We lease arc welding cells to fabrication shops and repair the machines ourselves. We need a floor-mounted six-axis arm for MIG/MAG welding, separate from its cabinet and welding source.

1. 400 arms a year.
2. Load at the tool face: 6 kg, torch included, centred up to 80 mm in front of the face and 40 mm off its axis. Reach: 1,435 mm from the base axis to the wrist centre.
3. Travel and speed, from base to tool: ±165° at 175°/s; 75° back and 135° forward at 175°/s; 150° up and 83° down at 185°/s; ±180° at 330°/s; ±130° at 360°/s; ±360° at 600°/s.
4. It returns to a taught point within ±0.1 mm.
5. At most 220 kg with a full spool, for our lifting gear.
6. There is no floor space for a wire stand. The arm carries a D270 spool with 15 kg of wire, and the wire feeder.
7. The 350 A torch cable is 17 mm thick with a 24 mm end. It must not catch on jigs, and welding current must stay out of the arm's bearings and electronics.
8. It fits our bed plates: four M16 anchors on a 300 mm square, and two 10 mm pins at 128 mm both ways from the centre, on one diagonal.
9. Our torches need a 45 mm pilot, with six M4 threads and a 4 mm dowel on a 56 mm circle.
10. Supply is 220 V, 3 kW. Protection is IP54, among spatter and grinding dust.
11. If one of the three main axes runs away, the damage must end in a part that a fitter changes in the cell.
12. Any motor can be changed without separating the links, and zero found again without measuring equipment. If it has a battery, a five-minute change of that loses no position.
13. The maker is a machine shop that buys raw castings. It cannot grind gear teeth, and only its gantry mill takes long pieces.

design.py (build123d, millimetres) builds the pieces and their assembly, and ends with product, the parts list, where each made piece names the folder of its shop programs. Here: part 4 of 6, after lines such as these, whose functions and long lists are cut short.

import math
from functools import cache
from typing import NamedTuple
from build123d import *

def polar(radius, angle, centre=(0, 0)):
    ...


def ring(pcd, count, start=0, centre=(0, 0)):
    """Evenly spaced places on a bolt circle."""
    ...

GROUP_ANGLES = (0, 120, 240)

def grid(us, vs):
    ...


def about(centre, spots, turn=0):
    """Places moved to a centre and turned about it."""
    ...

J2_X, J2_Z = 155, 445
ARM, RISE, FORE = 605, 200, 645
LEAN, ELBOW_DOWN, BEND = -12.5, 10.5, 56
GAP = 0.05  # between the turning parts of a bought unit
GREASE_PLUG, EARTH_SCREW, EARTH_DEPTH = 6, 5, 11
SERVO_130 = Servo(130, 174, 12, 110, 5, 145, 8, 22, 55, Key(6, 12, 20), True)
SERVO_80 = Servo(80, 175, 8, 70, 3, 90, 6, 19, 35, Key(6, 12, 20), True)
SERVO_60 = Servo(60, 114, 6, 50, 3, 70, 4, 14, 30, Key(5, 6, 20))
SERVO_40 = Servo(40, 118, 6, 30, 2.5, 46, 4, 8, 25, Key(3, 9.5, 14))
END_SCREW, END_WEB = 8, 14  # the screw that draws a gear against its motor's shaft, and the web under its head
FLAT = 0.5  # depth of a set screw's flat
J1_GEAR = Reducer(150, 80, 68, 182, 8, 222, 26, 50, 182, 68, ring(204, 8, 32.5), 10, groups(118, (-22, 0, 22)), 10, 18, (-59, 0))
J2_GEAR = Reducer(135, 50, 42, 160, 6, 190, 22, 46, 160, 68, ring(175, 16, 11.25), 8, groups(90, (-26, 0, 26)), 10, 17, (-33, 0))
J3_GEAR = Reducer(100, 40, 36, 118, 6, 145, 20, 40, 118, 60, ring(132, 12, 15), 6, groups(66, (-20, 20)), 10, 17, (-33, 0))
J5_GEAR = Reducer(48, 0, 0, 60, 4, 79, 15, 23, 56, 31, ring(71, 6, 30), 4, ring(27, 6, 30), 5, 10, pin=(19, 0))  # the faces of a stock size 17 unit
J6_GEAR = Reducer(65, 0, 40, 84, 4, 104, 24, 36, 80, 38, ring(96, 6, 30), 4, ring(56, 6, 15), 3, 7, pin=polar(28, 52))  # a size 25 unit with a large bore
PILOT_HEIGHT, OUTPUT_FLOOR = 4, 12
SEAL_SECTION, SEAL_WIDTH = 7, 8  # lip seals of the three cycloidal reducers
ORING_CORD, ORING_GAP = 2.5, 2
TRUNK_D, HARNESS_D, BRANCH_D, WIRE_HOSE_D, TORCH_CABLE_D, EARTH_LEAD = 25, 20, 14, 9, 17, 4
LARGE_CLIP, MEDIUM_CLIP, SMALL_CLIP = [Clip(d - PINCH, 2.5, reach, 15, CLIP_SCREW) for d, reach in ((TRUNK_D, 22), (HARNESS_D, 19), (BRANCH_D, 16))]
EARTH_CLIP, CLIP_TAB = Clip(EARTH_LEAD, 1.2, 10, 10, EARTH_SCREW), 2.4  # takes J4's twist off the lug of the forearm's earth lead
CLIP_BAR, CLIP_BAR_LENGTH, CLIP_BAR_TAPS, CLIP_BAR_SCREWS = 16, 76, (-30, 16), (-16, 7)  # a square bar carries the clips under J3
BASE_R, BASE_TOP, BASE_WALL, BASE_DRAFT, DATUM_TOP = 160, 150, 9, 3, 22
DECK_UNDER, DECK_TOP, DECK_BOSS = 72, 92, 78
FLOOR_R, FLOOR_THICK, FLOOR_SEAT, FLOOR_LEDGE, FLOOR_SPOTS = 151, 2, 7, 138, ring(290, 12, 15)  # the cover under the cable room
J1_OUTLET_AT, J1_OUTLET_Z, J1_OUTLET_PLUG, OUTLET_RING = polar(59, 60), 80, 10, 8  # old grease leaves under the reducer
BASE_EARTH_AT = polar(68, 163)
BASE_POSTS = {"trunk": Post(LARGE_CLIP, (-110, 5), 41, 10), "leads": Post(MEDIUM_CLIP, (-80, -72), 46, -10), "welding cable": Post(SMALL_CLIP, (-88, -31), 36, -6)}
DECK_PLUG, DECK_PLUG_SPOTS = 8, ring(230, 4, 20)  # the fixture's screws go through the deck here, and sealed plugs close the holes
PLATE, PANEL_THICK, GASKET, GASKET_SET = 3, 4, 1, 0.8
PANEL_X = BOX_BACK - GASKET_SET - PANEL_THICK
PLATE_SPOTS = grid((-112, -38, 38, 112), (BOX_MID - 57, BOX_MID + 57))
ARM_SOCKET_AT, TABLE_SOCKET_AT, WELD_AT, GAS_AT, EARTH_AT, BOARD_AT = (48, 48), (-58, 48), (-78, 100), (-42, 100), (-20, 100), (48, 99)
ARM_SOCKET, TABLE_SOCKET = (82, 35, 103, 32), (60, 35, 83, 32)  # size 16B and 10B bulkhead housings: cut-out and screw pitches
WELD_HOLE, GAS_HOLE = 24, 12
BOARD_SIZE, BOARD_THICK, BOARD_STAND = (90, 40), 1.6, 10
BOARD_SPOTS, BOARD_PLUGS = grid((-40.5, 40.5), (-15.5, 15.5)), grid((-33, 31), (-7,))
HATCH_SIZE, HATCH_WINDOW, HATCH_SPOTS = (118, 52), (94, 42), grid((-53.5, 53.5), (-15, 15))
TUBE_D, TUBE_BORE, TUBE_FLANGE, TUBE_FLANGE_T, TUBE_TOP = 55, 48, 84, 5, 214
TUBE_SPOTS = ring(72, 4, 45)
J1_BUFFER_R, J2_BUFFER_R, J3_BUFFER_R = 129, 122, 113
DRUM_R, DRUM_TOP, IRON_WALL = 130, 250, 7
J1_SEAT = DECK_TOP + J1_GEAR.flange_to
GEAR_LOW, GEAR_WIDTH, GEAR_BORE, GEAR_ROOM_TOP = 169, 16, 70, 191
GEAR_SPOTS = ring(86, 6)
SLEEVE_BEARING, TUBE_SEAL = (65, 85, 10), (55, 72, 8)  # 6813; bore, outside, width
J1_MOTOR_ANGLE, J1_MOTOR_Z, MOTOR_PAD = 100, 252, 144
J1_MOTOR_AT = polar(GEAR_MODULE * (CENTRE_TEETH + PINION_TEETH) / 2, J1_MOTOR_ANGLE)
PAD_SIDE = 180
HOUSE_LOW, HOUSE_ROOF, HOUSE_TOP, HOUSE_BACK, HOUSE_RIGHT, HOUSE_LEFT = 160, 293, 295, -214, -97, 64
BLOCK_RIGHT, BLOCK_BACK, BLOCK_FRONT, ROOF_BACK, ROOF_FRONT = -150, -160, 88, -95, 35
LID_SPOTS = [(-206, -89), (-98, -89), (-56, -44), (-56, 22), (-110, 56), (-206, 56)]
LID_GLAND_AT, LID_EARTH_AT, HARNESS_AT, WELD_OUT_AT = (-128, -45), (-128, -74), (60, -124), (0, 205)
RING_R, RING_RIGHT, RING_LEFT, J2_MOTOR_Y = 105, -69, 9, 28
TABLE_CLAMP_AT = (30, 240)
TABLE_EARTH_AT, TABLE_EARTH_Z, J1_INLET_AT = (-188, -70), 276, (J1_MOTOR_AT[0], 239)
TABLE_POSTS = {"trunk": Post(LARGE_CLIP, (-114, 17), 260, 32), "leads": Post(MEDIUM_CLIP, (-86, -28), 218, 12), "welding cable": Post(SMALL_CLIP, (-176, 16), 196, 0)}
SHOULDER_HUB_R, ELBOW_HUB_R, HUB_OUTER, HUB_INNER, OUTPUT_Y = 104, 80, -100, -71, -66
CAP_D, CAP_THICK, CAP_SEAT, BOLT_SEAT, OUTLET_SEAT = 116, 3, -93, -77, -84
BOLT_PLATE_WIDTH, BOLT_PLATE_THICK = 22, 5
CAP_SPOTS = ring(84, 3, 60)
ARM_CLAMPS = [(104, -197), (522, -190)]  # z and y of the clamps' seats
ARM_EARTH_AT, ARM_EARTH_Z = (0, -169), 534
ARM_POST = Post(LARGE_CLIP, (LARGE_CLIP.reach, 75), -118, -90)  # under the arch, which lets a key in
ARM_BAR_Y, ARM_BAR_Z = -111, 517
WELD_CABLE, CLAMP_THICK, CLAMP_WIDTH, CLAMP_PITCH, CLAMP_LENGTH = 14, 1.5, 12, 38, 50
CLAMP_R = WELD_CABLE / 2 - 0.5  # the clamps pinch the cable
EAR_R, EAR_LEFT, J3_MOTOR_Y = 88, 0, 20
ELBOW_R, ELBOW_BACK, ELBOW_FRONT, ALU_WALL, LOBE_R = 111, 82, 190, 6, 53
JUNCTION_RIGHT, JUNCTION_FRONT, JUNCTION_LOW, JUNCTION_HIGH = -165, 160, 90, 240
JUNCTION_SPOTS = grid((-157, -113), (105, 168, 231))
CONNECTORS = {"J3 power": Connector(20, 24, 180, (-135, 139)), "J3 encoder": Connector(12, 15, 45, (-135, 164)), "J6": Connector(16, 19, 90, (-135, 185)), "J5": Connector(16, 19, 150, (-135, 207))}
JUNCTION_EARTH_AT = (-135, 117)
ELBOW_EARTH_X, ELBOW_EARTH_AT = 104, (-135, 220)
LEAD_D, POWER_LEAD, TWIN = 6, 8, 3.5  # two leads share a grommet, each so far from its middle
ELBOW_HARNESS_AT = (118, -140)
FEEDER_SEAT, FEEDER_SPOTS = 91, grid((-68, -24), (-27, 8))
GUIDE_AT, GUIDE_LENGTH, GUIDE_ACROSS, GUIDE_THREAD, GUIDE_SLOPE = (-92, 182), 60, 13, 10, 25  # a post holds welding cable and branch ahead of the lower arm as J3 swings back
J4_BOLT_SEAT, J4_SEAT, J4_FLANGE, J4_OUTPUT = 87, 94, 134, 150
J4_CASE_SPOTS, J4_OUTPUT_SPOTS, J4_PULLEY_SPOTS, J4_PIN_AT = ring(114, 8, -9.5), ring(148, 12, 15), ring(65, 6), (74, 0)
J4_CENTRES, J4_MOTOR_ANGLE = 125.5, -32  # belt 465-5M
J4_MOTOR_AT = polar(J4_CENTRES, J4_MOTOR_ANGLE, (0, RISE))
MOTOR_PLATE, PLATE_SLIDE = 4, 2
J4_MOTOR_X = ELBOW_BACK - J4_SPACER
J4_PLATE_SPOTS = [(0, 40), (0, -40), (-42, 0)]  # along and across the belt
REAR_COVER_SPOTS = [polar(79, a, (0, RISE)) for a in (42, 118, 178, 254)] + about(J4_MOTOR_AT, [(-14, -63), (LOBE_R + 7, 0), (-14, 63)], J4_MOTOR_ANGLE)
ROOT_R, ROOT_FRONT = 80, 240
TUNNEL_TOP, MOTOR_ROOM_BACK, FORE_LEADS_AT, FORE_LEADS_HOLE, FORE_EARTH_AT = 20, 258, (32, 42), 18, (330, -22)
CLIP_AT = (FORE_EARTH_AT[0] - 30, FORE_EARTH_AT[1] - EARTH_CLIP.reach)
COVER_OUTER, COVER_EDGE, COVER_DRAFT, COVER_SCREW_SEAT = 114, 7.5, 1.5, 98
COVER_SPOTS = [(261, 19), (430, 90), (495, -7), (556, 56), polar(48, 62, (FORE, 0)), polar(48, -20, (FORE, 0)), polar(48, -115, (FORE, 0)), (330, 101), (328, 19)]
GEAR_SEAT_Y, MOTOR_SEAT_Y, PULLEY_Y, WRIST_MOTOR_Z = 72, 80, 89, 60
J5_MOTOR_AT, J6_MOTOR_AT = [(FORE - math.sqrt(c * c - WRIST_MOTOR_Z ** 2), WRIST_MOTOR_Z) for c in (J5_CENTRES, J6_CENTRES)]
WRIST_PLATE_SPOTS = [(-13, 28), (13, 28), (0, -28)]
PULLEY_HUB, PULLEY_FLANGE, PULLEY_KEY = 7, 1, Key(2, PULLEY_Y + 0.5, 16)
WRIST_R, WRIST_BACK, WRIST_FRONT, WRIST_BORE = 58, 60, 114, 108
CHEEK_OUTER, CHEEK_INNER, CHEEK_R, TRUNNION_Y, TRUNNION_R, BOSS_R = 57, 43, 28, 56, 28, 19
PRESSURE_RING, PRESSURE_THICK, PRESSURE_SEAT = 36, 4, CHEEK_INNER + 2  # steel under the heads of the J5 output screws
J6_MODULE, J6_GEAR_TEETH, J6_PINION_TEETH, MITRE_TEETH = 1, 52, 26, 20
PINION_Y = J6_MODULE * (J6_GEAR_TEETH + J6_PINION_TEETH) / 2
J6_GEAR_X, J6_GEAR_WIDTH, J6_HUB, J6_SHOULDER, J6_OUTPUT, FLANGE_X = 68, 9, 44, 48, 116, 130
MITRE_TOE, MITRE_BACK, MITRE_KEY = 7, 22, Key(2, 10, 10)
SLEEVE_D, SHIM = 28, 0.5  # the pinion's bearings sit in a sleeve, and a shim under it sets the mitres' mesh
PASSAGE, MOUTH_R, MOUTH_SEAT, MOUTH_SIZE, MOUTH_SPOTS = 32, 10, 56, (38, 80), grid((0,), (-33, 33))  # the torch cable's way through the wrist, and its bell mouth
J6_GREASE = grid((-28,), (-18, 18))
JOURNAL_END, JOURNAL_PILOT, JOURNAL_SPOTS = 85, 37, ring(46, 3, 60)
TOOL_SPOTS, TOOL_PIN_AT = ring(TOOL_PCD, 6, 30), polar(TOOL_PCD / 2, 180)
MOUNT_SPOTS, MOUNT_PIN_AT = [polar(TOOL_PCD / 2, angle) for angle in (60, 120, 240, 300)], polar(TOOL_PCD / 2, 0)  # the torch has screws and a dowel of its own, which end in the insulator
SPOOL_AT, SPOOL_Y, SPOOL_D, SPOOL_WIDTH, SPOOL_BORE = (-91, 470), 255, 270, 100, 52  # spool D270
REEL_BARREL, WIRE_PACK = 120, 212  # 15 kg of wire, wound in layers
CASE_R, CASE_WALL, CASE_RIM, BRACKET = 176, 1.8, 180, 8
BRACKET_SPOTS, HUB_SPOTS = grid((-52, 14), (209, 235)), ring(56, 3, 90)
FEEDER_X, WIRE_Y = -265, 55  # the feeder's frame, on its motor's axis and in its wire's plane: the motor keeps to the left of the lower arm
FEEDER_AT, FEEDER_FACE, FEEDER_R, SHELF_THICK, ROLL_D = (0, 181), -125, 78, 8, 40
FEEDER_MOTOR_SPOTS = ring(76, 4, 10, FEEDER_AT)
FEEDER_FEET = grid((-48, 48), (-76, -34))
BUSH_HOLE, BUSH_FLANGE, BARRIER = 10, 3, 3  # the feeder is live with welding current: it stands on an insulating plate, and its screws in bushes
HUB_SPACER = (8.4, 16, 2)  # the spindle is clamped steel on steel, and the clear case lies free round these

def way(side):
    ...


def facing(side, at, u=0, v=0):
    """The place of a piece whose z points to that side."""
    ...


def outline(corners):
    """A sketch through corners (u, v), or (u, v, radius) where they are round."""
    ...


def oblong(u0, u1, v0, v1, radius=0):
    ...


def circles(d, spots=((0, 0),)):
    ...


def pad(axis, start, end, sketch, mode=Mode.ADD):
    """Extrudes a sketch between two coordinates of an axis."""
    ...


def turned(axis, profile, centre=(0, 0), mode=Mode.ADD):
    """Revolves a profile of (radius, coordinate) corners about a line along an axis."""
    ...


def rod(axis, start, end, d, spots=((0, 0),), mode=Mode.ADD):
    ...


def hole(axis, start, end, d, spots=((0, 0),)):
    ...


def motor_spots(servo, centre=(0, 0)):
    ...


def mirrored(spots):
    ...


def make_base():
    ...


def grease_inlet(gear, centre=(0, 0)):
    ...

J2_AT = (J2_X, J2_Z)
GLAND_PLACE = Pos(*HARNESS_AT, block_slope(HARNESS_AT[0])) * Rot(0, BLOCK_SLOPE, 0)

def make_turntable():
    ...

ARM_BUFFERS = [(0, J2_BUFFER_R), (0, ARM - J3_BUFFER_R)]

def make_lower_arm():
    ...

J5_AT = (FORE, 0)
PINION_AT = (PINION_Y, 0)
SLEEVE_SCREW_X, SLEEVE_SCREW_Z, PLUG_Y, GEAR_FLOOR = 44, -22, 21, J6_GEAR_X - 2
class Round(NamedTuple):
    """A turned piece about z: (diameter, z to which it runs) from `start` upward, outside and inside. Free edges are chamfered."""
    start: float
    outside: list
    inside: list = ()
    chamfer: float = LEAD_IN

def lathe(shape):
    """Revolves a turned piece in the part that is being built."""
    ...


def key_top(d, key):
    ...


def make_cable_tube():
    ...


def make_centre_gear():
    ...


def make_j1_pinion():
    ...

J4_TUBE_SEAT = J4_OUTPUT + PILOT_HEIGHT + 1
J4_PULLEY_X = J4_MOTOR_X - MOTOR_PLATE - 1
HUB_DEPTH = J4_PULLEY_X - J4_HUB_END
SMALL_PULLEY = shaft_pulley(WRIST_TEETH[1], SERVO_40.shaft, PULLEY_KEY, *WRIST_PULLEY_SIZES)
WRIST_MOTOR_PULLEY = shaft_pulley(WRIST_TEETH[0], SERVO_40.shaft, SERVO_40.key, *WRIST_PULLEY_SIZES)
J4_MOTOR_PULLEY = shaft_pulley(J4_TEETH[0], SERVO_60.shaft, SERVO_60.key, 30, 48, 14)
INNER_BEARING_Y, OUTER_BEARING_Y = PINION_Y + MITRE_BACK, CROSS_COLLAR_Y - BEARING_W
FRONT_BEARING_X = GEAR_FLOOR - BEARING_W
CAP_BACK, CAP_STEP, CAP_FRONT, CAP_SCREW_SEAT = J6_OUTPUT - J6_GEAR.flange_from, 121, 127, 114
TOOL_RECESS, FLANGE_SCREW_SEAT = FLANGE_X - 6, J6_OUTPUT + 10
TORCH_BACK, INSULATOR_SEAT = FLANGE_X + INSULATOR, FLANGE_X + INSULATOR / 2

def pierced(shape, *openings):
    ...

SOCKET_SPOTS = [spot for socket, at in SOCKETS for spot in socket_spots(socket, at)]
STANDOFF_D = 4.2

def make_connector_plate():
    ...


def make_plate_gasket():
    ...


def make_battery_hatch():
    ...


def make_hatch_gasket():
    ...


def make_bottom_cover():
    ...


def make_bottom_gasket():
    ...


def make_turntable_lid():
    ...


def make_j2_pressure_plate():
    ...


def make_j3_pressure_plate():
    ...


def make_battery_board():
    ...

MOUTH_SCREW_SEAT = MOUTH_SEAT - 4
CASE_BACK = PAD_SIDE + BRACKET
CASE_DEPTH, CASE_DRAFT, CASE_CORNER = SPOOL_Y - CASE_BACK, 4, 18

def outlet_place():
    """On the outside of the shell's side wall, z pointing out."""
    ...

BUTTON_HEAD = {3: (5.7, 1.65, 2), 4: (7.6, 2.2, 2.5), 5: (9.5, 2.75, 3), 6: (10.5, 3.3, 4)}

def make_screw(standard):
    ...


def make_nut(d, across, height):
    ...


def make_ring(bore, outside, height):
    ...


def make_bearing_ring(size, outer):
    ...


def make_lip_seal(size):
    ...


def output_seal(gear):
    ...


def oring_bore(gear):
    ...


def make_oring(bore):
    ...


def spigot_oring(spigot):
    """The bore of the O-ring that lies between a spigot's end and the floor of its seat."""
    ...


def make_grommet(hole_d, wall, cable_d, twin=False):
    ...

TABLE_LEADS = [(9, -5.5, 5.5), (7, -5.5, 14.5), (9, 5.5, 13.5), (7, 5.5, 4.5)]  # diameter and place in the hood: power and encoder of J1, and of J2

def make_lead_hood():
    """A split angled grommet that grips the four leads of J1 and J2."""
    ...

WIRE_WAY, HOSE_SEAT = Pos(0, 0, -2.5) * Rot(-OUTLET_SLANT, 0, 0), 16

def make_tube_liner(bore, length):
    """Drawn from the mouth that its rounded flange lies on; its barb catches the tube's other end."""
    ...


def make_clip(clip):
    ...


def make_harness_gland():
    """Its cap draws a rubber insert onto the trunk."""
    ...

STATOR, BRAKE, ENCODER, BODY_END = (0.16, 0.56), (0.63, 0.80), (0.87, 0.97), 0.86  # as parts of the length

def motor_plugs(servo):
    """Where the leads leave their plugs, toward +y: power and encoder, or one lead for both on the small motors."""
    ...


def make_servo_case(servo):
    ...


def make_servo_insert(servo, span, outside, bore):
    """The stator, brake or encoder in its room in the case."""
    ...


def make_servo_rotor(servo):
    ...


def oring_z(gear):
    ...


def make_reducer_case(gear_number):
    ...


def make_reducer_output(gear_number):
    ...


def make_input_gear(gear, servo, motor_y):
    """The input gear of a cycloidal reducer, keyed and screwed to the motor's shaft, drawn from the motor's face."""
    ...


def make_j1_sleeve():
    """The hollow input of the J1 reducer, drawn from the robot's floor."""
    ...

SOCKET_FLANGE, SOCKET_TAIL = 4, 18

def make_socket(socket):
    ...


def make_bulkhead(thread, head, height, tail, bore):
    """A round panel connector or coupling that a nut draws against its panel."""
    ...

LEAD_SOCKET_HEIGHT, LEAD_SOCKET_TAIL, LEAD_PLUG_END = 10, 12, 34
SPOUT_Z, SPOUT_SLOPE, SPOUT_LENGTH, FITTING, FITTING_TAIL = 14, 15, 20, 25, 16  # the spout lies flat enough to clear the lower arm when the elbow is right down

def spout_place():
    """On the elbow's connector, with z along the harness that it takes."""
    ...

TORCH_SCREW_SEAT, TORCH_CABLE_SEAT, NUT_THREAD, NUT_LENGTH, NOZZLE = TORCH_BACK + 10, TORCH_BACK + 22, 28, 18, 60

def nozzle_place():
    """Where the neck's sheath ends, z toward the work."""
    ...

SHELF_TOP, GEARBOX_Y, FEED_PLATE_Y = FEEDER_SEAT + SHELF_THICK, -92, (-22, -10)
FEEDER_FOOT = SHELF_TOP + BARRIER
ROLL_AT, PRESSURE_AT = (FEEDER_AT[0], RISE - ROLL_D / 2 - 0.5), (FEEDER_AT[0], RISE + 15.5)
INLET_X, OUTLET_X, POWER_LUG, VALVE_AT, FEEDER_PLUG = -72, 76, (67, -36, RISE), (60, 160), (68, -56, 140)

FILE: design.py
def make_feeder_gearbox():
    """With the plate that carries the wire guides, the pressure lever and its screw, the torch block and the gas valve."""
    (x, z), (back, face) = FEEDER_AT, FEED_PLATE_Y
    with BuildPart() as gearbox:
        turned("Y", [(0, GEARBOX_Y), (60, GEARBOX_Y), (60, -46, 6), (46, -46), (46, back), (0, back)], FEEDER_AT)
        pad("Y", -86, -24, outline([(x - 58, FEEDER_FOOT), (x + 58, FEEDER_FOOT), (x + 58, FEEDER_FOOT + 14), (x + 30, z - 34), (x - 30, z - 34), (x - 58, FEEDER_FOOT + 14)]))
        rod("X", x + 30, FEEDER_PLUG[0], 18, [FEEDER_PLUG[1:]])
        pad("Y", back, face, oblong(x - 56, OUTLET_X, 140, 236, 10))
        pad("Y", face, 10, oblong(x - 56, x - 26, RISE - 10, RISE + 10, 2))
        pad("Y", face, 16, oblong(x + 28, OUTLET_X, RISE - 16, RISE + 16, 2))
        rod("X", x - 56, INLET_X, 14, [(0, RISE)])
        rod("Y", back, POWER_LUG[1], 16, [(POWER_LUG[0], POWER_LUG[2])])
        rod("Y", face, 20, 26, [VALVE_AT])
        rod("Y", face, 6, 30, [PRESSURE_AT])
        pad("Y", face, 10, outline([(x - 52, 222, 4), (x - 40, 222), (x - 40, 232), (x + 52, 232), (x + 52, 240, 2), (x - 52, 240, 4)]))
        turned("Z", [(0, RISE + 16), (4, RISE + 16), (4, 240), (10, 240), (10, 254, 3), (0, 254)], (x + 44, 2))
        hole("X", INLET_X, OUTLET_X, 1.6, [(0, RISE)])
        hole("Z", FEEDER_FOOT, FEEDER_FOOT + 12, 6, FEEDER_FEET)
        hole("Y", GEARBOX_Y, GEARBOX_Y + 14, 5, FEEDER_MOTOR_SPOTS)
        hole("Y", face, -40, 10 + 2 * GAP, [ROLL_AT])
        hole("Y", -34, -40, 14 + 2 * GAP, [ROLL_AT])
    return gearbox.part


def make_feed_roll():
    r = ROLL_D / 2
    with BuildPart() as roll:
        turned("Y", [(0, -40 + GAP), (7, -40 + GAP), (7, -34 - GAP), (5, -34 - GAP), (5, -6), (r, -6), (r, -0.6), (r - 0.6, 0), (r, 0.6), (r, 6), (8, 6), (8, 12, 2), (0, 12)], ROLL_AT)
    return roll.part


# ================================================================ bought: spool and hub, z along the turntable's y
HUB_BACK, SPOOL_BACK, SPOOL_FRONT, LID_FACE = CASE_BACK + HUB_SPACER[2], SPOOL_Y - SPOOL_WIDTH / 2, SPOOL_Y + SPOOL_WIDTH / 2, SPOOL_Y + CASE_DEPTH
HUB_NUT, DRIVE_PIN, REEL_FLANGE = 48, (44.5, 0), 4


def make_spindle():
    end = LID_FACE - CASE_WALL
    with BuildPart() as spindle:
        turned("Z", [(0, HUB_BACK), (38, HUB_BACK), (38, HUB_BACK + 9), (10, HUB_BACK + 9), (10, end - 4), (17, end - 4), (17, end), (5, end), (5, LID_FACE + 12), (0, LID_FACE + 12)])
        hole("Z", HUB_BACK, HUB_BACK + 9, 8, HUB_SPOTS)
    return spindle.part


def make_spool_hub():
    with BuildPart() as hub:
        lathe(Round(HUB_BACK + 9, [(104, SPOOL_BACK), (SPOOL_BORE - 0.4, SPOOL_FRONT - 1), (HUB_NUT, LID_FACE - CASE_WALL - 4)], [(20 + 2 * GAP, LID_FACE - CASE_WALL - 4)]))
        rod("Z", SPOOL_BACK, SPOOL_BACK + 10, 9.6, [DRIVE_PIN])
    return hub.part


def make_hub_nut():
    return make_ring(HUB_NUT, 76, 10)


def make_reel():
    with BuildPart() as reel:
        half = [(SPOOL_BORE / 2, 0), (SPOOL_D / 2, 0, 1), (SPOOL_D / 2, REEL_FLANGE, 1), (REEL_BARREL / 2, REEL_FLANGE)]
        turned("Z", [(r, SPOOL_BACK + z, *f) for r, z, *f in half] + [(r, SPOOL_FRONT - z, *f) for r, z, *f in half[::-1]])
        pad("Z", SPOOL_BACK + 12, SPOOL_FRONT - REEL_FLANGE, pierced(circles(REEL_BARREL - 8), circles(SPOOL_BORE + 8)), Mode.SUBTRACT)
        pad("Z", SPOOL_FRONT - REEL_FLANGE, SPOOL_FRONT, circles(14, ring(94, 6)), Mode.SUBTRACT)
        hole("Z", SPOOL_BACK, SPOOL_BACK + 12, 10, [DRIVE_PIN])
    return reel.part


def make_wire_pack():
    return make_ring(REEL_BARREL, WIRE_PACK, SPOOL_WIDTH - 2 * REEL_FLANGE)


def make_knob():
    with BuildPart() as knob:
        turned("Z", [(0, 0), (13, 0), (13, 6), (22, 9), (22, 18, 3), (0, 18)])
        hole("Z", 6, 18, 12, ring(50, 7))
        hole("Z", 0, 14, 10)
    return knob.part


GROUND = Rot(0, 0, -90)
LOWER = GROUND * Pos(J2_X, 0, J2_Z) * Rot(0, LEAN, 0)
ELBOW = LOWER * Pos(0, 0, ARM) * Rot(0, ELBOW_DOWN, 0)
FOREARM = ELBOW * Pos(0, 0, RISE)
WRIST = FOREARM * Pos(FORE, 0, 0) * Rot(0, BEND, 0)
FRAMES = {"base": GROUND, "turntable": GROUND, "lower arm": LOWER, "elbow": ELBOW, "forearm": FOREARM, "wrist": WRIST, "flange": WRIST}


def spin(angle):
    return Rot(0, 0, angle)


def lift(height):
    return Pos(0, 0, height)


def pinned(place, spot, face, head_down=False):
    """The place of a diamond pin in a joint's face, with its lands across the radius."""
    return place * Pos(*spot, face) * spin(math.degrees(math.atan2(spot[1], spot[0]))) * Rot(180 * head_down, 0, 0)


PANEL = GROUND * facing("+X", PANEL_X)
HATCH = PANEL * Pos(*BOARD_AT, -GASKET_SET - PLATE)
PANEL_OUT = lambda u, v: PANEL * Pos(u, v, 0) * Rot(0, 180, 0)
FLOOR = GROUND * lift(FLOOR_SEAT - GASKET_SET - FLOOR_THICK)
J1_UNIT = GROUND * facing("-Z", DECK_TOP)
J1_INPUT = GROUND * spin(J1_MOTOR_ANGLE)
J1_MOTOR = GROUND * Pos(*J1_MOTOR_AT, J1_MOTOR_Z) * spin(-90) * Rot(180, 0, 0)
J1_ROTOR = J1_MOTOR * spin(-90 - J1_MOTOR_ANGLE)
J2_UNIT, J2_OUTPUT = GROUND * facing("-Y", OUTPUT_Y, *J2_AT), LOWER * facing("-Y", OUTPUT_Y)
J2_MOTOR = GROUND * facing("-Y", J2_MOTOR_Y, *J2_AT)
J3_UNIT, J3_OUTPUT = ELBOW * facing("-Y", OUTPUT_Y), LOWER * facing("-Y", OUTPUT_Y, 0, ARM)
J3_MOTOR = ELBOW * facing("-Y", J3_MOTOR_Y)
HUB_CAPS = [LOWER * facing("-Y", CAP_SEAT, 0, z) for z in (0, ARM)]
J2_PLATES, J3_PLATES = [[output * lift(OUTPUT_Y - BOLT_SEAT) * spin(turn) for turn in GROUP_ANGLES] for output in (J2_OUTPUT, J3_OUTPUT)]
JUNCTION, ELBOW_PLUG = ELBOW * facing("+X", ELBOW_BACK - PLATE), ELBOW * facing("-Z", JUNCTION_LOW, *ELBOW_HARNESS_AT)
LEAD_SOCKETS = {name: ELBOW * facing("-X", ELBOW_BACK - PLATE, *socket.at) for name, socket in CONNECTORS.items()}
J4_UNIT = FOREARM * facing("+X", 0)
J4_MOTOR = ELBOW * facing("-X", J4_MOTOR_X, *J4_MOTOR_AT) * spin(-J4_MOTOR_ANGLE)
J4_WHEELS = [J4_MOTOR * lift(J4_MOTOR_X - J4_PULLEY_X), FOREARM * facing("-X", J4_PULLEY_X)]
J5_UNIT, J5_OUTPUT = FOREARM * facing("+Y", -CHEEK_OUTER, *J5_AT), WRIST * facing("+Y", -CHEEK_OUTER)
J5_MOTOR, J6_MOTOR = FOREARM * facing("-Y", -MOTOR_SEAT_Y, *J5_MOTOR_AT), FOREARM * facing("+Y", MOTOR_SEAT_Y, *J6_MOTOR_AT)
WRIST_X, WRIST_Y = WRIST * facing("+X", 0), WRIST * facing("+Y", 0)
PINION_AXIS, CROSS_AXIS = WRIST * facing("+X", 0, *PINION_AT), WRIST_Y * spin(180 / MITRE_TEETH)
SLEEVE_PLACE = PINION_AXIS * spin(-90)
MITRES = [PINION_AXIS, CROSS_AXIS * lift(PINION_Y)]
SMALL_WHEELS = [FOREARM * facing("-Y", -PULLEY_Y, *J5_AT), CROSS_AXIS * lift(PULLEY_Y)]
J5_WHEEL_PLACE, J6_WHEEL_PLACE = [motor * lift(PULLEY_Y - MOTOR_SEAT_Y) for motor in (J5_MOTOR, J6_MOTOR)]
KEYED_PULLEYS = {"J5 rotor": (J5_WHEEL_PLACE, WRIST_MOTOR_PULLEY), "J5 input": (SMALL_WHEELS[0], SMALL_PULLEY), "J6 cross shaft": (SMALL_WHEELS[1], SMALL_PULLEY),
                 "J6 rotor": (J6_WHEEL_PLACE, WRIST_MOTOR_PULLEY), "J4 rotor": (J4_WHEELS[0], J4_MOTOR_PULLEY)}
PULLEY_FLANGES = [place * lift(wheel.end) for place, wheel in KEYED_PULLEYS.values()]
J6_UNIT, NOZZLE_PLACE = WRIST_X * lift(J6_OUTPUT), WRIST_X * nozzle_place()
SHAFT_BEARINGS = [WRIST_Y * lift(INNER_BEARING_Y), WRIST_Y * lift(OUTER_BEARING_Y), PINION_AXIS * lift(MITRE_BACK), PINION_AXIS * lift(FRONT_BEARING_X)]
SPOOL_AXIS = GROUND * facing("+Y", 0, *SPOOL_AT) * spin(180)
CASE_PLACE = GROUND * facing("-Y", SPOOL_Y, *SPOOL_AT)
WIRE_OUT = CASE_PLACE * outlet_place() * WIRE_WAY
CLAMPS = [GROUND * facing("-Y", BLOCK_RIGHT, *TABLE_CLAMP_AT) * spin(-35), *[LOWER * facing("-Y", y, 0, z) for z, y in ARM_CLAMPS]]
BUFFERS = [GROUND * facing("-Z", J1_SEAT, J1_BUFFER_R, 0), *[LOWER * facing("+Y", HUB_INNER, *spot) for spot in ARM_BUFFERS]]
ARM_BAR, GUIDE = LOWER * Pos(0, ARM_BAR_Y, ARM_BAR_Z), ELBOW * facing("-X", ELBOW_BACK, *GUIDE_AT)
FEEDER_PLACE = ELBOW * Pos(FEEDER_X, WIRE_Y, 0)
# body and cable: the clip and its place
CLIPS = {
    **{(body, name): (post.clip, FRAMES[body] * facing(side, post.end, *post.at) * spin(post.turn))
       for body, side, posts in (("base", "-Z", BASE_POSTS), ("turntable", "+Z", TABLE_POSTS), ("lower arm", "-Y", {"trunk": ARM_POST})) for name, post in posts.items()},
    **{("lower arm", name): (clip, ARM_BAR * facing("-Y", -CLIP_BAR / 2, tap, CLIP_BAR / 2) * spin(90)) for name, clip, tap in zip(("harness", "branch"), (MEDIUM_CLIP, SMALL_CLIP), CLIP_BAR_TAPS)},
    ("elbow", "welding cable"): (SMALL_CLIP, GUIDE * lift(GUIDE_LENGTH) * spin(-GUIDE_SLOPE)),
    ("elbow", "branch"): (SMALL_CLIP, GUIDE * lift(GUIDE_LENGTH + CLIP_TAB) * spin(180 - GUIDE_SLOPE)),
}
DOWELS = [pinned(place, gear.dowel, 0, True) for place, gear in ((J1_UNIT, J1_GEAR), (J2_OUTPUT, J2_GEAR), (J3_OUTPUT, J3_GEAR))]
SMALL_DOWELS = [pinned(J4_UNIT, J4_PIN_AT, J4_OUTPUT, True), pinned(J5_OUTPUT, J5_GEAR.pin, 0), pinned(WRIST_X, J6_GEAR.pin, J6_OUTPUT, True),
                pinned(WRIST_X, TOOL_PIN_AT, FLANGE_X), pinned(WRIST_X, MOUNT_PIN_AT, TORCH_BACK)]
LINK_EARTHS = {"base": GROUND * facing("-Z", DECK_UNDER, *BASE_EARTH_AT), "turntable": GROUND * facing("+Z", TABLE_EARTH_Z, *TABLE_EARTH_AT),
               "lower arm": LOWER * facing("+Z", ARM_EARTH_Z, *ARM_EARTH_AT), "elbow": ELBOW * facing("-X", ELBOW_EARTH_X, *ELBOW_EARTH_AT)}
MOTORS = {130: [J1_MOTOR, J2_MOTOR], 80: [J3_MOTOR], 60: [J4_MOTOR], 40: [J5_MOTOR, J6_MOTOR]}
SERVOS = {servo.frame: servo for servo in (SERVO_130, SERVO_80, SERVO_60, SERVO_40)}


def belt_slope(centres):
    return math.degrees(math.asin(WRIST_MOTOR_Z / centres))


def on(place, z, spots, turned_over=False):
    """Places on a plane of a piece, for screws that go down into it, or up if turned over."""
    return [place * Pos(u, v, z) * Rot(180 * turned_over, 0, 0) for u, v in spots]


def radial(place, z, radius):
    return place * Pos(radius, 0, z) * Rot(0, 90, 0)


def motor_screws(servo):
    return [p for place in MOTORS[servo.frame] for p in on(place, -servo.flange, motor_spots(servo), True)]


CLAMP_SPOTS = grid((-CLAMP_PITCH / 2, CLAMP_PITCH / 2), (0,))
# name: standard, and the places of the copies on each body
# Screws go in with medium thread locker, and plugs with sealant. Those of the spool's hub and the earth screws go in dry; the lugs under the latter aren't drawn
SCREWS = {
    "Plate screw": ("ISO7380 M5x12", {"base": on(PANEL, 0, PLATE_SPOTS, True)}),
    "Socket screw": ("ISO4762 M4x8", {"base": on(PANEL, -SOCKET_FLANGE, SOCKET_SPOTS, True)}),
    "Earth screw": ("ISO4762 M6x16", {"base": on(PANEL, 0, [EARTH_AT], True), "turntable": on(GROUND, HOUSE_TOP + PLATE, [LID_EARTH_AT]), "elbow": on(JUNCTION, 0, [JUNCTION_EARTH_AT], True)}),
    "Link earth screw": ("ISO7380 M5x8", {body: [place] for body, place in LINK_EARTHS.items()}),
    "Bottom screw": ("ISO7380 M5x12", {"base": on(FLOOR, 0, FLOOR_SPOTS, True)}),
    "Outlet plug": ("ISO4026 M10x10", {"base": [GROUND * facing("+Y", BASE_R - 6, J1_OUTLET_AT[0], J1_OUTLET_Z)]}),
    "Deck plug": ("ISO4026 M8x10", {"base": on(GROUND, DECK_TOP - 3, DECK_PLUG_SPOTS)}),
    "Forearm earth screw": ("ISO7380 M5x6", {"forearm": on(FOREARM, TUNNEL_TOP, [FORE_EARTH_AT], True)}),
    "Clip screw": ("ISO7380 M5x8", {"forearm": on(FOREARM, TUNNEL_TOP - CLIP_TAB, [CLIP_AT], True)}),
    "Harness clip screw": ("ISO4762 M6x10", {body: [place * lift(CLIP_TAB) for (holder, _), (_, place) in CLIPS.items() if holder == body] for body in ("base", "turntable", "lower arm")}),
    "Clip bar screw": ("ISO4762 M6x25", {"lower arm": on(ARM_BAR, CLIP_BAR, grid(CLIP_BAR_SCREWS, (0,)))}),
    "Guide clip screw": ("ISO4762 M6x12", {"elbow": [GUIDE * lift(GUIDE_LENGTH + 2 * CLIP_TAB)]}),
    "Hatch screw": ("ISO7380 M4x8", {"base": on(HATCH, 0, HATCH_SPOTS, True)}),
    "Board screw": ("ISO7380 M3x6", {"base": on(HATCH, BOARD_STAND + BOARD_THICK, BOARD_SPOTS)}),
    "J1 output bolt": ("ISO4762 M10x35", {"base": on(J1_UNIT, DECK_TOP - DECK_UNDER, J1_GEAR.output_spots)}),
    "Cable tube screw": ("ISO4762 M5x12", {"base": on(GROUND, DECK_UNDER - TUBE_FLANGE_T, TUBE_SPOTS, True)}),
    "J1 case bolt": ("ISO4762 M10x40", {"turntable": on(J1_UNIT, -J1_GEAR.flange_from, mirrored(J1_GEAR.case_spots))}),
    "Centre gear screw": ("ISO4762 M6x16", {"J1 input": on(J1_INPUT, GEAR_LOW + 8, GEAR_SPOTS)}),
    "Pinion screw": ("ISO4762 M8x30", {body: [motor * lift(servo.shaft_length + END_WEB)] for body, motor, servo in (
        ("J1 rotor", J1_ROTOR, SERVO_130), ("J2 rotor", J2_MOTOR, SERVO_130), ("J3 rotor", J3_MOTOR, SERVO_80))}),
    "Large motor screw": ("ISO4762 M8x25", {"turntable": motor_screws(SERVO_130)}),
    "Lid screw": ("ISO7380 M5x10", {"turntable": on(GROUND, HOUSE_TOP + PLATE, LID_SPOTS)}),
    "J2 case bolt": ("ISO4762 M8x40", {"turntable": on(J2_UNIT, -J2_GEAR.flange_from, J2_GEAR.case_spots)}),
    "J2 output bolt": ("ISO4762 M10x30", {"lower arm": on(J2_PLATES[0], BOLT_PLATE_THICK, J2_GEAR.output_spots)}),
    "J3 output bolt": ("ISO4762 M10x30", {"lower arm": on(J3_PLATES[0], BOLT_PLATE_THICK, J3_GEAR.output_spots)}),
    "Cap screw": ("ISO10642 M4x10", {"lower arm": [p for cap in HUB_CAPS for p in on(cap, CAP_THICK, CAP_SPOTS)]}),
    "J3 case bolt": ("ISO4762 M6x30", {"elbow": on(J3_UNIT, -J3_GEAR.flange_from, J3_GEAR.case_spots)}),
    "J3 motor screw": ("ISO4762 M6x20", {"elbow": motor_screws(SERVO_80)}),
    # J4 and J5 are packed for life
    "Grease plug": ("ISO7380 M6x8", {"turntable": [GROUND * facing("+Y", PAD_SIDE, *J1_INLET_AT), *on(J2_MOTOR, 0, grease_inlet(J2_GEAR), True)], "elbow": on(J3_MOTOR, 0, grease_inlet(J3_GEAR), True),
                                     "lower arm": [cap * lift(CAP_SEAT - OUTLET_SEAT) for cap in HUB_CAPS], "wrist": on(WRIST_X, WRIST_BACK, J6_GREASE, True)}),
    "J4 case bolt": ("ISO4762 M6x20", {"elbow": on(J4_UNIT, J4_BOLT_SEAT, J4_CASE_SPOTS, True)}),
    "J4 output screw": ("ISO4762 M5x25", {"forearm": on(J4_UNIT, J4_FLANGE, J4_OUTPUT_SPOTS, True)}),
    "J4 tube screw": ("ISO4762 M4x10", {"forearm": on(J4_UNIT, J4_TUBE_SEAT - 4, TUBE_SPOTS, True)}),
    "J4 pulley screw": ("ISO4762 M3x12", {"J4 input": on(J4_WHEELS[1], HUB_DEPTH + 5, J4_PULLEY_SPOTS)}),
    "J4 motor screw": ("ISO4762 M4x10", {"elbow": motor_screws(SERVO_60)}),
    "Wrist motor screw": ("ISO4762 M4x10", {"forearm": motor_screws(SERVO_40)}),
    "J4 plate screw": ("ISO4762 M4x25", {"elbow": on(J4_MOTOR, MOTOR_PLATE, J4_PLATE_SPOTS)}),
    "Wrist plate screw": ("ISO4762 M4x12", {"forearm": [p for place in MOTORS[40] for p in on(place, MOTOR_PLATE, WRIST_PLATE_SPOTS)]}),
    "Rear cover screw": ("ISO4762 M4x16", {"elbow": on(ELBOW * facing("+X", 0), ELBOW_BACK - 8, REAR_COVER_SPOTS, True)}),
    "Junction screw": ("ISO7380 M4x10", {"elbow": on(JUNCTION, 0, JUNCTION_SPOTS, True)}),
    "Cover screw": ("ISO4762 M4x12", {"forearm": [FOREARM * facing(side, s * COVER_SCREW_SEAT, *spot) for s, side in ((-1, "-Y"), (1, "+Y")) for spot in COVER_SPOTS]}),
    "J5 case screw": ("ISO4762 M4x14", {"forearm": on(J5_UNIT, -J5_GEAR.flange_to, J5_GEAR.case_spots, True)}),
    "J5 output screw": ("ISO4762 M5x25", {"wrist": on(J5_OUTPUT, CHEEK_OUTER - PRESSURE_SEAT + PRESSURE_THICK, J5_GEAR.output_spots)}),
    "Journal screw": ("ISO4762 M4x35", {"wrist": on(WRIST_Y, JOURNAL_END, JOURNAL_SPOTS)}),
    "J6 case screw": ("ISO4762 M4x40", {"wrist": on(WRIST_X, CAP_SCREW_SEAT, J6_GEAR.case_spots)}),
    "J6 output screw": ("ISO4762 M3x16", {"flange": on(WRIST_X, FLANGE_SCREW_SEAT, J6_GEAR.output_spots)}),

    "Bell mouth screw": ("ISO4762 M4x12", {"wrist": on(WRIST_X, MOUTH_SCREW_SEAT, MOUTH_SPOTS, True)}),
    "Insulator screw": ("ISO4762 M4x16", {"flange": on(WRIST_X, INSULATOR_SEAT, TOOL_SPOTS)}),
    "Torch screw": ("ISO4762 M4x20", {"flange": on(WRIST_X, TORCH_SCREW_SEAT, MOUNT_SPOTS)}),
    "Sleeve screw": ("ISO4026 M5x8", {"wrist": [radial(SLEEVE_PLACE, SLEEVE_SCREW_X, SLEEVE_D / 2 - FLAT + 8)]}),
    "Pulley screw": ("ISO4026 M4x5", {body: [radial(place, PULLEY_HUB / 2, key_top(wheel.bore, wheel.key) + 5), radial(place * spin(90), PULLEY_HUB / 2, wheel.bore / 2 + 5)]
                                      for body, (place, wheel) in KEYED_PULLEYS.items()}),
    "Feeder motor screw": ("ISO4762 M5x45", {"elbow": [FEEDER_PLACE * facing("-Y", FEEDER_FACE, *spot) for spot in FEEDER_MOTOR_SPOTS]}),
    "Shelf screw": ("ISO4762 M6x20", {"elbow": on(ELBOW, SHELF_TOP, FEEDER_SPOTS)}),
    "Feeder screw": ("ISO4762 M6x25", {"elbow": on(FEEDER_PLACE, FEEDER_SEAT - BUSH_FLANGE, FEEDER_FEET, True)}),
    "Bracket screw": ("ISO4762 M8x20", {"turntable": [GROUND * facing("+Y", CASE_BACK, *spot) for spot in BRACKET_SPOTS]}),
    "Hub screw": ("ISO4762 M8x18", {"turntable": on(SPOOL_AXIS, PAD_SIDE, HUB_SPOTS, True)}),
    "Clamp screw": ("ISO7380 M5x8", {"turntable": on(CLAMPS[0], CLAMP_THICK, CLAMP_SPOTS), "lower arm": [p for clamp in CLAMPS[1:] for p in on(clamp, CLAMP_THICK, CLAMP_SPOTS)]}),
}


def screw_places(name):
    return [place for places in SCREWS[name][1].values() for place in places]


def screws(name):
    return placed(screw_places(name), make_screw(SCREWS[name][0]))


def placed(places, piece):
    return [place * piece for place in places]


def clips(size):
    return placed([place for clip, place in CLIPS.values() if clip is size], make_clip(size))


def socket_nut(name):
    socket = CONNECTORS[name]
    return JUNCTION * Pos(*socket.at, PLATE) * make_nut(socket.thread, socket.nut, 4)


def cases(frame):
    return placed(MOTORS[frame], make_servo_case(SERVOS[frame]))


def stators(frame):
    return placed(MOTORS[frame], make_servo_insert(SERVOS[frame], STATOR, 0.76, 0.44))


def brakes(frame):
    return placed(MOTORS[frame], make_servo_insert(SERVOS[frame], BRAKE, 0.7, 0))


def encoders(frame):
    return placed(MOTORS[frame], make_servo_insert(SERVOS[frame], ENCODER, 0.54, 0))


def seal_on(unit, gear):
    return unit * lift(-gear.nose_from - SEAL_WIDTH) * make_lip_seal(output_seal(gear))


def oring_on(unit, gear):
    return unit * lift(oring_z(gear)) * make_oring(oring_bore(gear))


def pilot_oring(output, gear):
    return output * lift(-PILOT_HEIGHT - ORING_GAP / 2) * make_oring(spigot_oring(gear.pilot))


def motor_orings(frame):
    servo = SERVOS[frame]
    return placed([motor * lift(servo.spigot_height + ORING_GAP / 2) for motor in MOTORS[frame]], make_oring(spigot_oring(servo.spigot)))


# ================================================================ cables
LEAST_BEND = 3.05  # diameters


def at(place, x=0, y=0, z=0):
    return (place * Pos(x, y, z)).position


def toward(place, side="+Z"):
    return at(place, *way(side)) - place.position


def via(body, *corners):
    """Corners (x, y, z), or (x, y, z, bend radius), of a cable's way in a link's own frame."""
    return [(body, at(FRAMES[body], x, y, z), *radius) for x, y, z, *radius in corners]


def at_feeder(*corners):
    """Corners of a cable's way in the feeder's frame."""
    return via("elbow", *[(x + FEEDER_X, y + WIRE_Y, *rest) for x, y, *rest in corners])


def clipped(body, name, before, after, lay=(0, 0)):
    """The straight stretch through a clip, between two corners on its axis."""
    clip, place = CLIPS[body, name]
    (y, z), aside = clip.eye, -lay[0] if body == "base" else lay[0]
    return [(body, at(place, x, y + aside, z + lay[1])) for x in (before, after)]


def plug(body, motor, servo, number, lead):
    """The last stretch of a lead, straight into a motor's plug."""
    x, y, z = motor_plugs(servo)[number]
    return [(body, at(motor, x, y + lead, z)), (body, at(motor, x, y, z))]


def cable(d, corners, finish="black rubber"):
    """A cable along straight stretches, with a bend of a little over three diameters at each corner."""
    legs = [(b[1] - a[1]).normalized() for a, b in zip(corners, corners[1:])]
    through = [(corners[0][0], corners[0][1], legs[0])]
    for (body, corner, *radius), before, after in zip(corners[1:], legs, legs[1:]):
        r, half = (radius or [LEAST_BEND * d])[0], math.radians(before.get_angle(after)) / 2
        reach, inward = r * math.tan(half), (after - before).normalized()
        middle = (body, corner + inward * (r / math.cos(half) - r), (before + after).normalized())
        through += [(body, corner - before * reach, before), middle, (body, corner + after * reach, after)] if reach > 1 else [middle]
    through.append((corners[-1][0], corners[-1][1], legs[-1]))
    return {"d": d, "finish": finish, "through": [[body, [round(v, 2) for v in place], [round(v, 4) for v in heading]] for body, place, heading in through]}


TAIL_X, BOARD_X = PANEL_X + SOCKET_TAIL, PANEL_X - GASKET_SET - PLATE + BOARD_STAND + BOARD_THICK
TRUNK_WAY, WELD_WAY, EARTH_WAY, LEAD_WAYS = (6, 8), (-13, -7), (2.5, -20.5), [(-4.5, -17.5), (8, -17), (14.5, -10), (2, -9.5)]  # side by side in the J1 tube
EARTH_LAY, LEAD_LAY = polar(8.5, 268), [polar(5, -45), polar(6.5, 225), polar(5, 135), polar(6.5, 45)]  # bundled in their clips
LEAD_PINS, EARTH_PIN = [(-46, 52), (-57, 52), (-57, 40), (-46, 40)], (-52, 61)  # on the turntable's socket
WELD_LIFT, BATTERY_LEADS = CLAMP_R, about(BOARD_AT, BOARD_PLUGS)
SPLIT = (0, ARM_POST.end - LARGE_CLIP.eye[1], 150)  # in the lower arm, where the trunk parts into arm harness, feeder's branch and earth lead
FITTING_TOP, FITTING_WAYS = JUNCTION_LOW + FITTING_TAIL, [polar(5.5, angle, ELBOW_HARNESS_AT) for angle in (180, 108, 252, 324, 36)]
JUNCTION_FACE = ELBOW_BACK - PLATE


def across_j1(name, up, under, rise, above, lay=(0, 0)):
    """From a clip in the base up the J1 tube to a clip in the turntable. The cable turns into the tube, and out of it, at the heights in `rise`."""
    return clipped("base", name, *under, lay) + via("base", (*up, rise[0])) + via("turntable", (*up, rise[1])) + clipped("turntable", name, *above, lay)


def table_lead(number, under, rise, above, hood_y, *rest):
    """A lead of J1 or J2, from the turntable's socket across J1 and out of the hood."""
    (d, dx, dz), pin = TABLE_LEADS[number], LEAD_PINS[number]
    x, z = LID_GLAND_AT[0] + dx, HOUSE_TOP + PLATE + dz
    return cable(d, via("base", (TAIL_X, *pin), (-230, *pin)) + across_j1("leads", LEAD_WAYS[number], (-40, under), rise, above, LEAD_LAY[number])
                 + via("turntable", (x, hood_y[0], z), (x, hood_y[1], z)) + sum(rest, []))


def out_of_harness(x, y):
    """From the harness's end round the bend of its fitting, and up into the junction box."""
    return [("elbow", at(ELBOW_PLUG * spout_place(), z=SPOUT_LENGTH))] + via("elbow", (x, y, JUNCTION_LOW - SPOUT_Z - (x - ELBOW_HARNESS_AT[0])))


def battery_leads(number, x, y, z):
    """Plus and minus, from a plug of the battery board to the tail of a socket."""
    u, v = BATTERY_LEADS[number]
    return [cable(1.6, via("base", (BOARD_X + 7, u + step, v), (x + step, u + step, v), (x + step, y + step, z), (TAIL_X, y + step, z)), finish) for step, finish in ((0, "red rubber"), (2.5, "black rubber"))]


def to_socket(number, socket):
    """In the junction box, from the harness's fitting to a socket of the lid."""
    y, z = socket.at
    return cable(LEAD_D, via("elbow", (*FITTING_WAYS[number], FITTING_TOP), (*FITTING_WAYS[number], z), (JUNCTION_FACE + LEAD_SOCKET_TAIL, y, z)))


def from_plug(name, lead=21):
    return [("elbow", at(LEAD_SOCKETS[name], z=LEAD_PLUG_END + out)) for out in (0, lead)]


def into_motor_room(dy, front):
    """Straight through the forearm's grommet."""
    y, z = FORE_LEADS_AT
    return via("forearm", (ROOT_FRONT - 18, y + dy, z), (front, y + dy, z))


def lug(body, side, lead):
    """The last stretch of an earth lead, onto the screw in a casting."""
    return [(body, at(LINK_EARTHS[body], 0, side, z)) for z in (lead, BUTTON_HEAD[EARTH_SCREW][1])]


def earth(d, corners):
    return cable(d, corners, "green rubber")


def cables():
    (stud_y, stud_z), (lug_y, lug_z), lug_x = JUNCTION_EARTH_AT, ELBOW_EARTH_AT, ELBOW_EARTH_X - 4
    clip_z = TUNNEL_TOP - EARTH_CLIP.eye[1]
    return [
        # Trunk, harness and branch are braided sleeves round loose robot leads. Between the clips in base and turntable they take J1's twist.
        # From the gland to the lower arm's clip the trunk is 249 long, and the two are at most 240 apart. Inside the lower arm nothing moves.
        cable(TRUNK_D, via("base", (TAIL_X, *ARM_SOCKET_AT), (-193, *ARM_SOCKET_AT)) + across_j1("trunk", TRUNK_WAY, (-17, 13), (7, 245), (28, -42))
              + via("turntable", (-155, -135, 201), at(GLAND_PLACE, z=-84), (*at(GLAND_PLACE, z=45), 160), (168, -130, 404, 90)) + via("lower arm", (*SPLIT[:2], 45, 150), SPLIT)),
        # Across J3 the harness is 212 long for at most 202 between its holds, the branch 271 for 258, and the welding cable 313 for 296.
        cable(HARNESS_D, via("lower arm", SPLIT) + clipped("lower arm", "harness", -60, 30)
              + [("elbow", at(ELBOW_PLUG * spout_place(), z=140), 90), ("elbow", at(ELBOW_PLUG * spout_place(), z=SPOUT_LENGTH))]),
        cable(BRANCH_D, via("lower arm", SPLIT, (22, -140, 215, 120)) + clipped("lower arm", "branch", -60, 22) + via("lower arm", (-4, -124, 620, 120))
              + clipped("elbow", "branch", 40, -42) + at_feeder((130, *FEEDER_PLUG[1:], 80), FEEDER_PLUG)),
        # Between its first two clamps the welding cable bows out: it is 380 long there, and the clamps are at most 347 apart.
        cable(WELD_CABLE, via("base", (TAIL_X + 6, *WELD_AT), (-221, *WELD_AT)) + across_j1("welding cable", WELD_WAY, (-36, 9), (38, 274), (20, -86))
              + via("turntable", (-262, -76, 204), (-172, -166, 198, 110), (-2, BLOCK_RIGHT - WELD_LIFT, 194, 80))
              + via("turntable", (51, BLOCK_RIGHT - WELD_LIFT, 270, 60), (195, -232, 399, 90))
              + via("lower arm", (0, ARM_CLAMPS[0][1] - WELD_LIFT, 70, 50), (0, ARM_CLAMPS[0][1] - WELD_LIFT, 116), (0, -212, 200, 800), (0, -211, 380, 900), (0, ARM_CLAMPS[1][1] - WELD_LIFT, 512), (0, ARM_CLAMPS[1][1] - WELD_LIFT, 590, 250))
              + via("elbow", (4, -176, 90, 120)) + clipped("elbow", "welding cable", -52, 48) + at_feeder((POWER_LUG[0], -98, RISE), POWER_LUG)),
        # The torch cable snakes under the forearm: it is 1,029 long, and a straight wrist takes 1,010.
        cable(TORCH_CABLE_D, at_feeder((OUTLET_X, 0, RISE), (OUTLET_X + 45, 0, RISE, 130)) + via("elbow", (-50, 0, RISE, 130)) + via("forearm", (260, 0, 0, 150), (360, 42, 0, 120), (490, -44, 0, 100), (580, 0, 0, 100))
              + via("wrist", (0, 0, 0, 70)) + via("flange", (TORCH_CABLE_SEAT, 0, 0))),
        # the wire hose hangs in a loop, which is its slack for the arm leant forward with the elbow right down
        cable(WIRE_HOSE_D, [("turntable", at(WIRE_OUT, z=HOSE_SEAT)), ("turntable", at(WIRE_OUT, z=100), 120)]
              + via("turntable", (-420, 290, 70, 130), (-740, 435, 110, 150), (-680, 236, 780, 400)) + via("elbow", (-712, 158, -30, 300)) + at_feeder((-210, 0, RISE, 120), (INLET_X, 0, RISE))),
        cable(1.2, [("turntable", at(WIRE_OUT, z=-130)), ("turntable", at(WIRE_OUT, z=HOSE_SEAT))], "copper"),
        # J1 and J2: power with brake, and encoder
        table_lead(0, 9, (43, 250), (29, -33), (-53, 50), plug("turntable", J1_MOTOR, SERVO_130, 0, 50)),
        table_lead(1, 69, (34, 262), (51, -43), (-60, 0), via("turntable", (-152, 46, 310)), plug("turntable", J1_MOTOR, SERVO_130, 1, 50)),
        table_lead(2, 53, (27, 282), (35, -32), (-58, 20), via("turntable", (65, 20, 314), (66, 140, 381), (69, 161, 489), (140, 156, 602)), plug("turntable", J2_MOTOR, SERVO_130, 0, 74)),
        table_lead(3, 47, (37, 264), (27, -22), (-51, 29), via("turntable", (60, 29, 308), (69, 167, 351), (80, 175, 477), (127, 200, 566)), plug("turntable", J2_MOTOR, SERVO_130, 1, 38)),
        # J3, J4, J5 and J6
        *[to_socket(number, socket) for number, socket in enumerate(CONNECTORS.values())],
        cable(POWER_LEAD, from_plug("J3 power", 26) + via("elbow", (15, 60, 126)) + plug("elbow", J3_MOTOR, SERVO_80, 0, 50)),
        cable(LEAD_D, from_plug("J3 encoder") + via("elbow", (23, 60, 123), (10, 104, 72)) + plug("elbow", J3_MOTOR, SERVO_80, 1, 24)),
        cable(LEAD_D, out_of_harness(*FITTING_WAYS[4]) + via("elbow", (*FITTING_WAYS[4], 130), (142, -72, 134), (150, -28, 103), (158, 36, 110)) + plug("elbow", J4_MOTOR, SERVO_60, 0, 20)),
        cable(LEAD_D, from_plug("J5") + via("elbow", (-8, -31, 227), (-4, 8, RISE + 16)) + via("forearm", (178, 8, 16)) + into_motor_room(-TWIN, 331) + via("forearm", (329, 51, 91))
              + plug("forearm", J5_MOTOR, SERVO_40, 0, 27)),
        cable(LEAD_D, from_plug("J6") + via("elbow", (26, -62, 212), (-16, -26, 240), (-21, 15, RISE + 10)) + via("forearm", (176, 15, 10)) + into_motor_room(TWIN, 276) + via("forearm", (334, 36, 30))
              + plug("forearm", J6_MOTOR, SERVO_40, 0, 23)),
        # gas, and the encoders' battery, with slack for its hatch to come off
        cable(LEAD_D, at_feeder((96, *FEEDER_PLUG[1:]), (106, 50, VALVE_AT[1]), (VALVE_AT[0], 50, VALVE_AT[1]), (VALVE_AT[0], 20, VALVE_AT[1]))),
        cable(LEAD_D, via("base", (TAIL_X - 2, *GAS_AT), (-230, *GAS_AT), (-230, 24, 56), (TAIL_X, 24, 56))),
        *battery_leads(0, -216, -70, 50), *battery_leads(1, -220, 80, 52),
        # earth: a lead to each casting, and a strap from there to its plate or lid
        earth(EARTH_LEAD, via("base", (TAIL_X, 14, 40), (-200, 14, 40), (-130, 20, 54)) + lug("base", 2, 18)),
        earth(3, via("base", (TAIL_X - 2, *EARTH_AT), (-240, *EARTH_AT), (-200, 0, 55), (-110, 41, 60)) + lug("base", -2, 18)),
        earth(3, via("base", (TAIL_X, *EARTH_PIN), (-214, *EARTH_PIN)) + across_j1("leads", EARTH_WAY, (-40, 62), (46, 233), (54, -55), EARTH_LAY)
              + via("turntable", (-191, -43, 226), (-185, -49, 294)) + lug("turntable", 2, 17)),
        earth(3, via("turntable", (*LID_EARTH_AT, HOUSE_TOP + PLATE - 16), (*LID_EARTH_AT, 260), (-158, -85, 263), (-170, -79, 292)) + lug("turntable", -2, 13)),
        earth(EARTH_LEAD, via("lower arm", SPLIT, (-4, -180, 210), (24, -182, 300), (-24, -180, 420), (-28, -168, 555)) + lug("lower arm", 0, 21)),
        earth(3, out_of_harness(*ELBOW_HARNESS_AT) + via("elbow", (*ELBOW_HARNESS_AT, 146), (110, -137, 191), (lug_x, -116, 200), (lug_x, lug_y + 18, lug_z), (lug_x, lug_y + 2, lug_z))),
        earth(3, via("elbow", (JUNCTION_FACE + 16, stud_y, stud_z), (106, stud_y, stud_z), (107, -147, 128), (lug_x, lug_y - 17, lug_z), (lug_x, lug_y - 2, lug_z))),
        earth(EARTH_LEAD, via("elbow", (JUNCTION_FACE - 6, stud_y, stud_z), (50, stud_y, stud_z), (26, -96, 110), (-3, -61, 146), (6, -16, RISE - 8))
              + via("forearm", (176, -16, -8), (CLIP_AT[0] - 20, FORE_EARTH_AT[1], clip_z), (FORE_EARTH_AT[0] - BUTTON_HEAD[EARTH_SCREW][0] / 2, FORE_EARTH_AT[1], clip_z))),
    ]


if __name__ == "__main__":
    assembly = Compound(children=[
        GROUND * make_base(),  # Base-1
        FLOOR * make_bottom_cover(),  # Bottom cover-1
        FLOOR * lift(FLOOR_THICK) * make_bottom_gasket(),  # Bottom gasket-1
        PANEL * make_connector_plate(),  # Connector plate-1
        PANEL * lift(PANEL_THICK) * make_plate_gasket(),  # Plate gasket-1
        HATCH * make_battery_hatch(),  # Battery hatch-1
        HATCH * lift(PLATE) * make_hatch_gasket(),  # Hatch gasket-1
        PANEL_OUT(*ARM_SOCKET_AT) * make_socket(ARM_SOCKET),  # Arm socket-1
        PANEL_OUT(*TABLE_SOCKET_AT) * make_socket(TABLE_SOCKET),  # Turntable socket-1
        PANEL_OUT(*WELD_AT) * make_bulkhead(WELD_HOLE, 32, 20, 24, 13),  # Welding socket-1
        PANEL * Pos(*WELD_AT, PANEL_THICK) * make_nut(WELD_HOLE, 30, 6),  # Welding socket nut-1
        PANEL_OUT(*GAS_AT) * make_bulkhead(GAS_HOLE, 17, 16, 16, 8),  # Gas coupling-1
        PANEL * Pos(*GAS_AT, PANEL_THICK) * make_nut(GAS_HOLE, 17, 4),  # Gas coupling nut-1
        *placed(on(PANEL, PANEL_THICK, [EARTH_AT]) + on(GROUND, HOUSE_TOP, [LID_EARTH_AT], True) + on(JUNCTION, PLATE, [JUNCTION_EARTH_AT]), make_nut(6, 10, 5.2)),  # Earth nut
        *placed(on(HATCH, 0, BOARD_SPOTS), make_ring(3, STANDOFF_D, BOARD_STAND)),  # Standoff
        HATCH * lift(BOARD_STAND) * make_battery_board(),  # Battery board-1
        GROUND * lift(DECK_UNDER) * make_cable_tube(),  # Cable tube-1
        GROUND * lift(TUBE_TOP) * make_tube_liner(TUBE_BORE, TUBE_TOP - DECK_UNDER + TUBE_FLANGE_T),  # J1 cable sleeve-1
        GROUND * lift(DECK_UNDER + ORING_GAP / 2) * make_oring(TUBE_D),  # Tube O-ring-1
        pilot_oring(J1_UNIT, J1_GEAR),  # Pilot O-ring-1
        GROUND * Pos(*J1_OUTLET_AT, DECK_TOP - ORING_GAP / 2) * make_oring(OUTLET_RING),  # Outlet O-ring-1
        J1_UNIT * make_reducer_case(1),  # J1 reducer case-1
        J1_UNIT * make_reducer_output(1),  # J1 reducer output-1
        J1_INPUT * make_j1_sleeve(),  # J1 reducer input-1
        seal_on(J1_UNIT, J1_GEAR),  # J1 oil seal-1
        oring_on(J1_UNIT, J1_GEAR),  # J1 O-ring-1
        J1_INPUT * lift(GEAR_LOW) * make_centre_gear(),  # Centre gear-1
        GROUND * lift(GEAR_ROOM_TOP) * make_bearing_ring(SLEEVE_BEARING, False),  # Sleeve bearing inner-1
        GROUND * lift(GEAR_ROOM_TOP) * make_bearing_ring(SLEEVE_BEARING, True),  # Sleeve bearing outer-1
        GROUND * lift(TUBE_TOP - 12) * make_lip_seal(TUBE_SEAL),  # Tube seal-1
        J1_ROTOR * make_j1_pinion(),  # J1 pinion-1
        GROUND * make_turntable(),  # Turntable-1
        GROUND * lift(HOUSE_TOP) * make_turntable_lid(),  # Turntable lid-1
        GROUND * Pos(*LID_GLAND_AT, HOUSE_TOP + PLATE) * make_lead_hood(),  # Lead hood-1
        GROUND * GLAND_PLACE * make_harness_gland(),  # Harness gland-1
        GROUND * facing("-X", HOUSE_BACK, *WELD_OUT_AT) * make_grommet(20, IRON_WALL + 0.3, WELD_CABLE),  # Welding cable grommet-1
        *cases(130),  # Servo 130 case
        *stators(130),  # Servo 130 stator
        *brakes(130),  # Servo 130 brake
        *encoders(130),  # Servo 130 encoder
        *placed([J1_ROTOR, J2_MOTOR], make_servo_rotor(SERVO_130)),  # Servo 130 rotor
        *motor_orings(130),  # Large motor O-ring
        J2_UNIT * make_reducer_case(2),  # J2 reducer case-1
        J2_OUTPUT * make_reducer_output(2),  # J2 reducer output-1
        J2_MOTOR * make_input_gear(J2_GEAR, SERVO_130, J2_MOTOR_Y),  # J2 reducer input-1
        seal_on(J2_UNIT, J2_GEAR),  # J2 oil seal-1
        oring_on(J2_UNIT, J2_GEAR),  # J2 O-ring-1
        pilot_oring(J2_OUTPUT, J2_GEAR),  # J2 pilot O-ring-1
        LOWER * make_lower_arm(),  # Lower arm-1
        *placed(J2_PLATES, make_j2_pressure_plate()),  # J2 pressure plate
        *placed(J3_PLATES, make_j3_pressure_plate()),  # J3 pressure plate
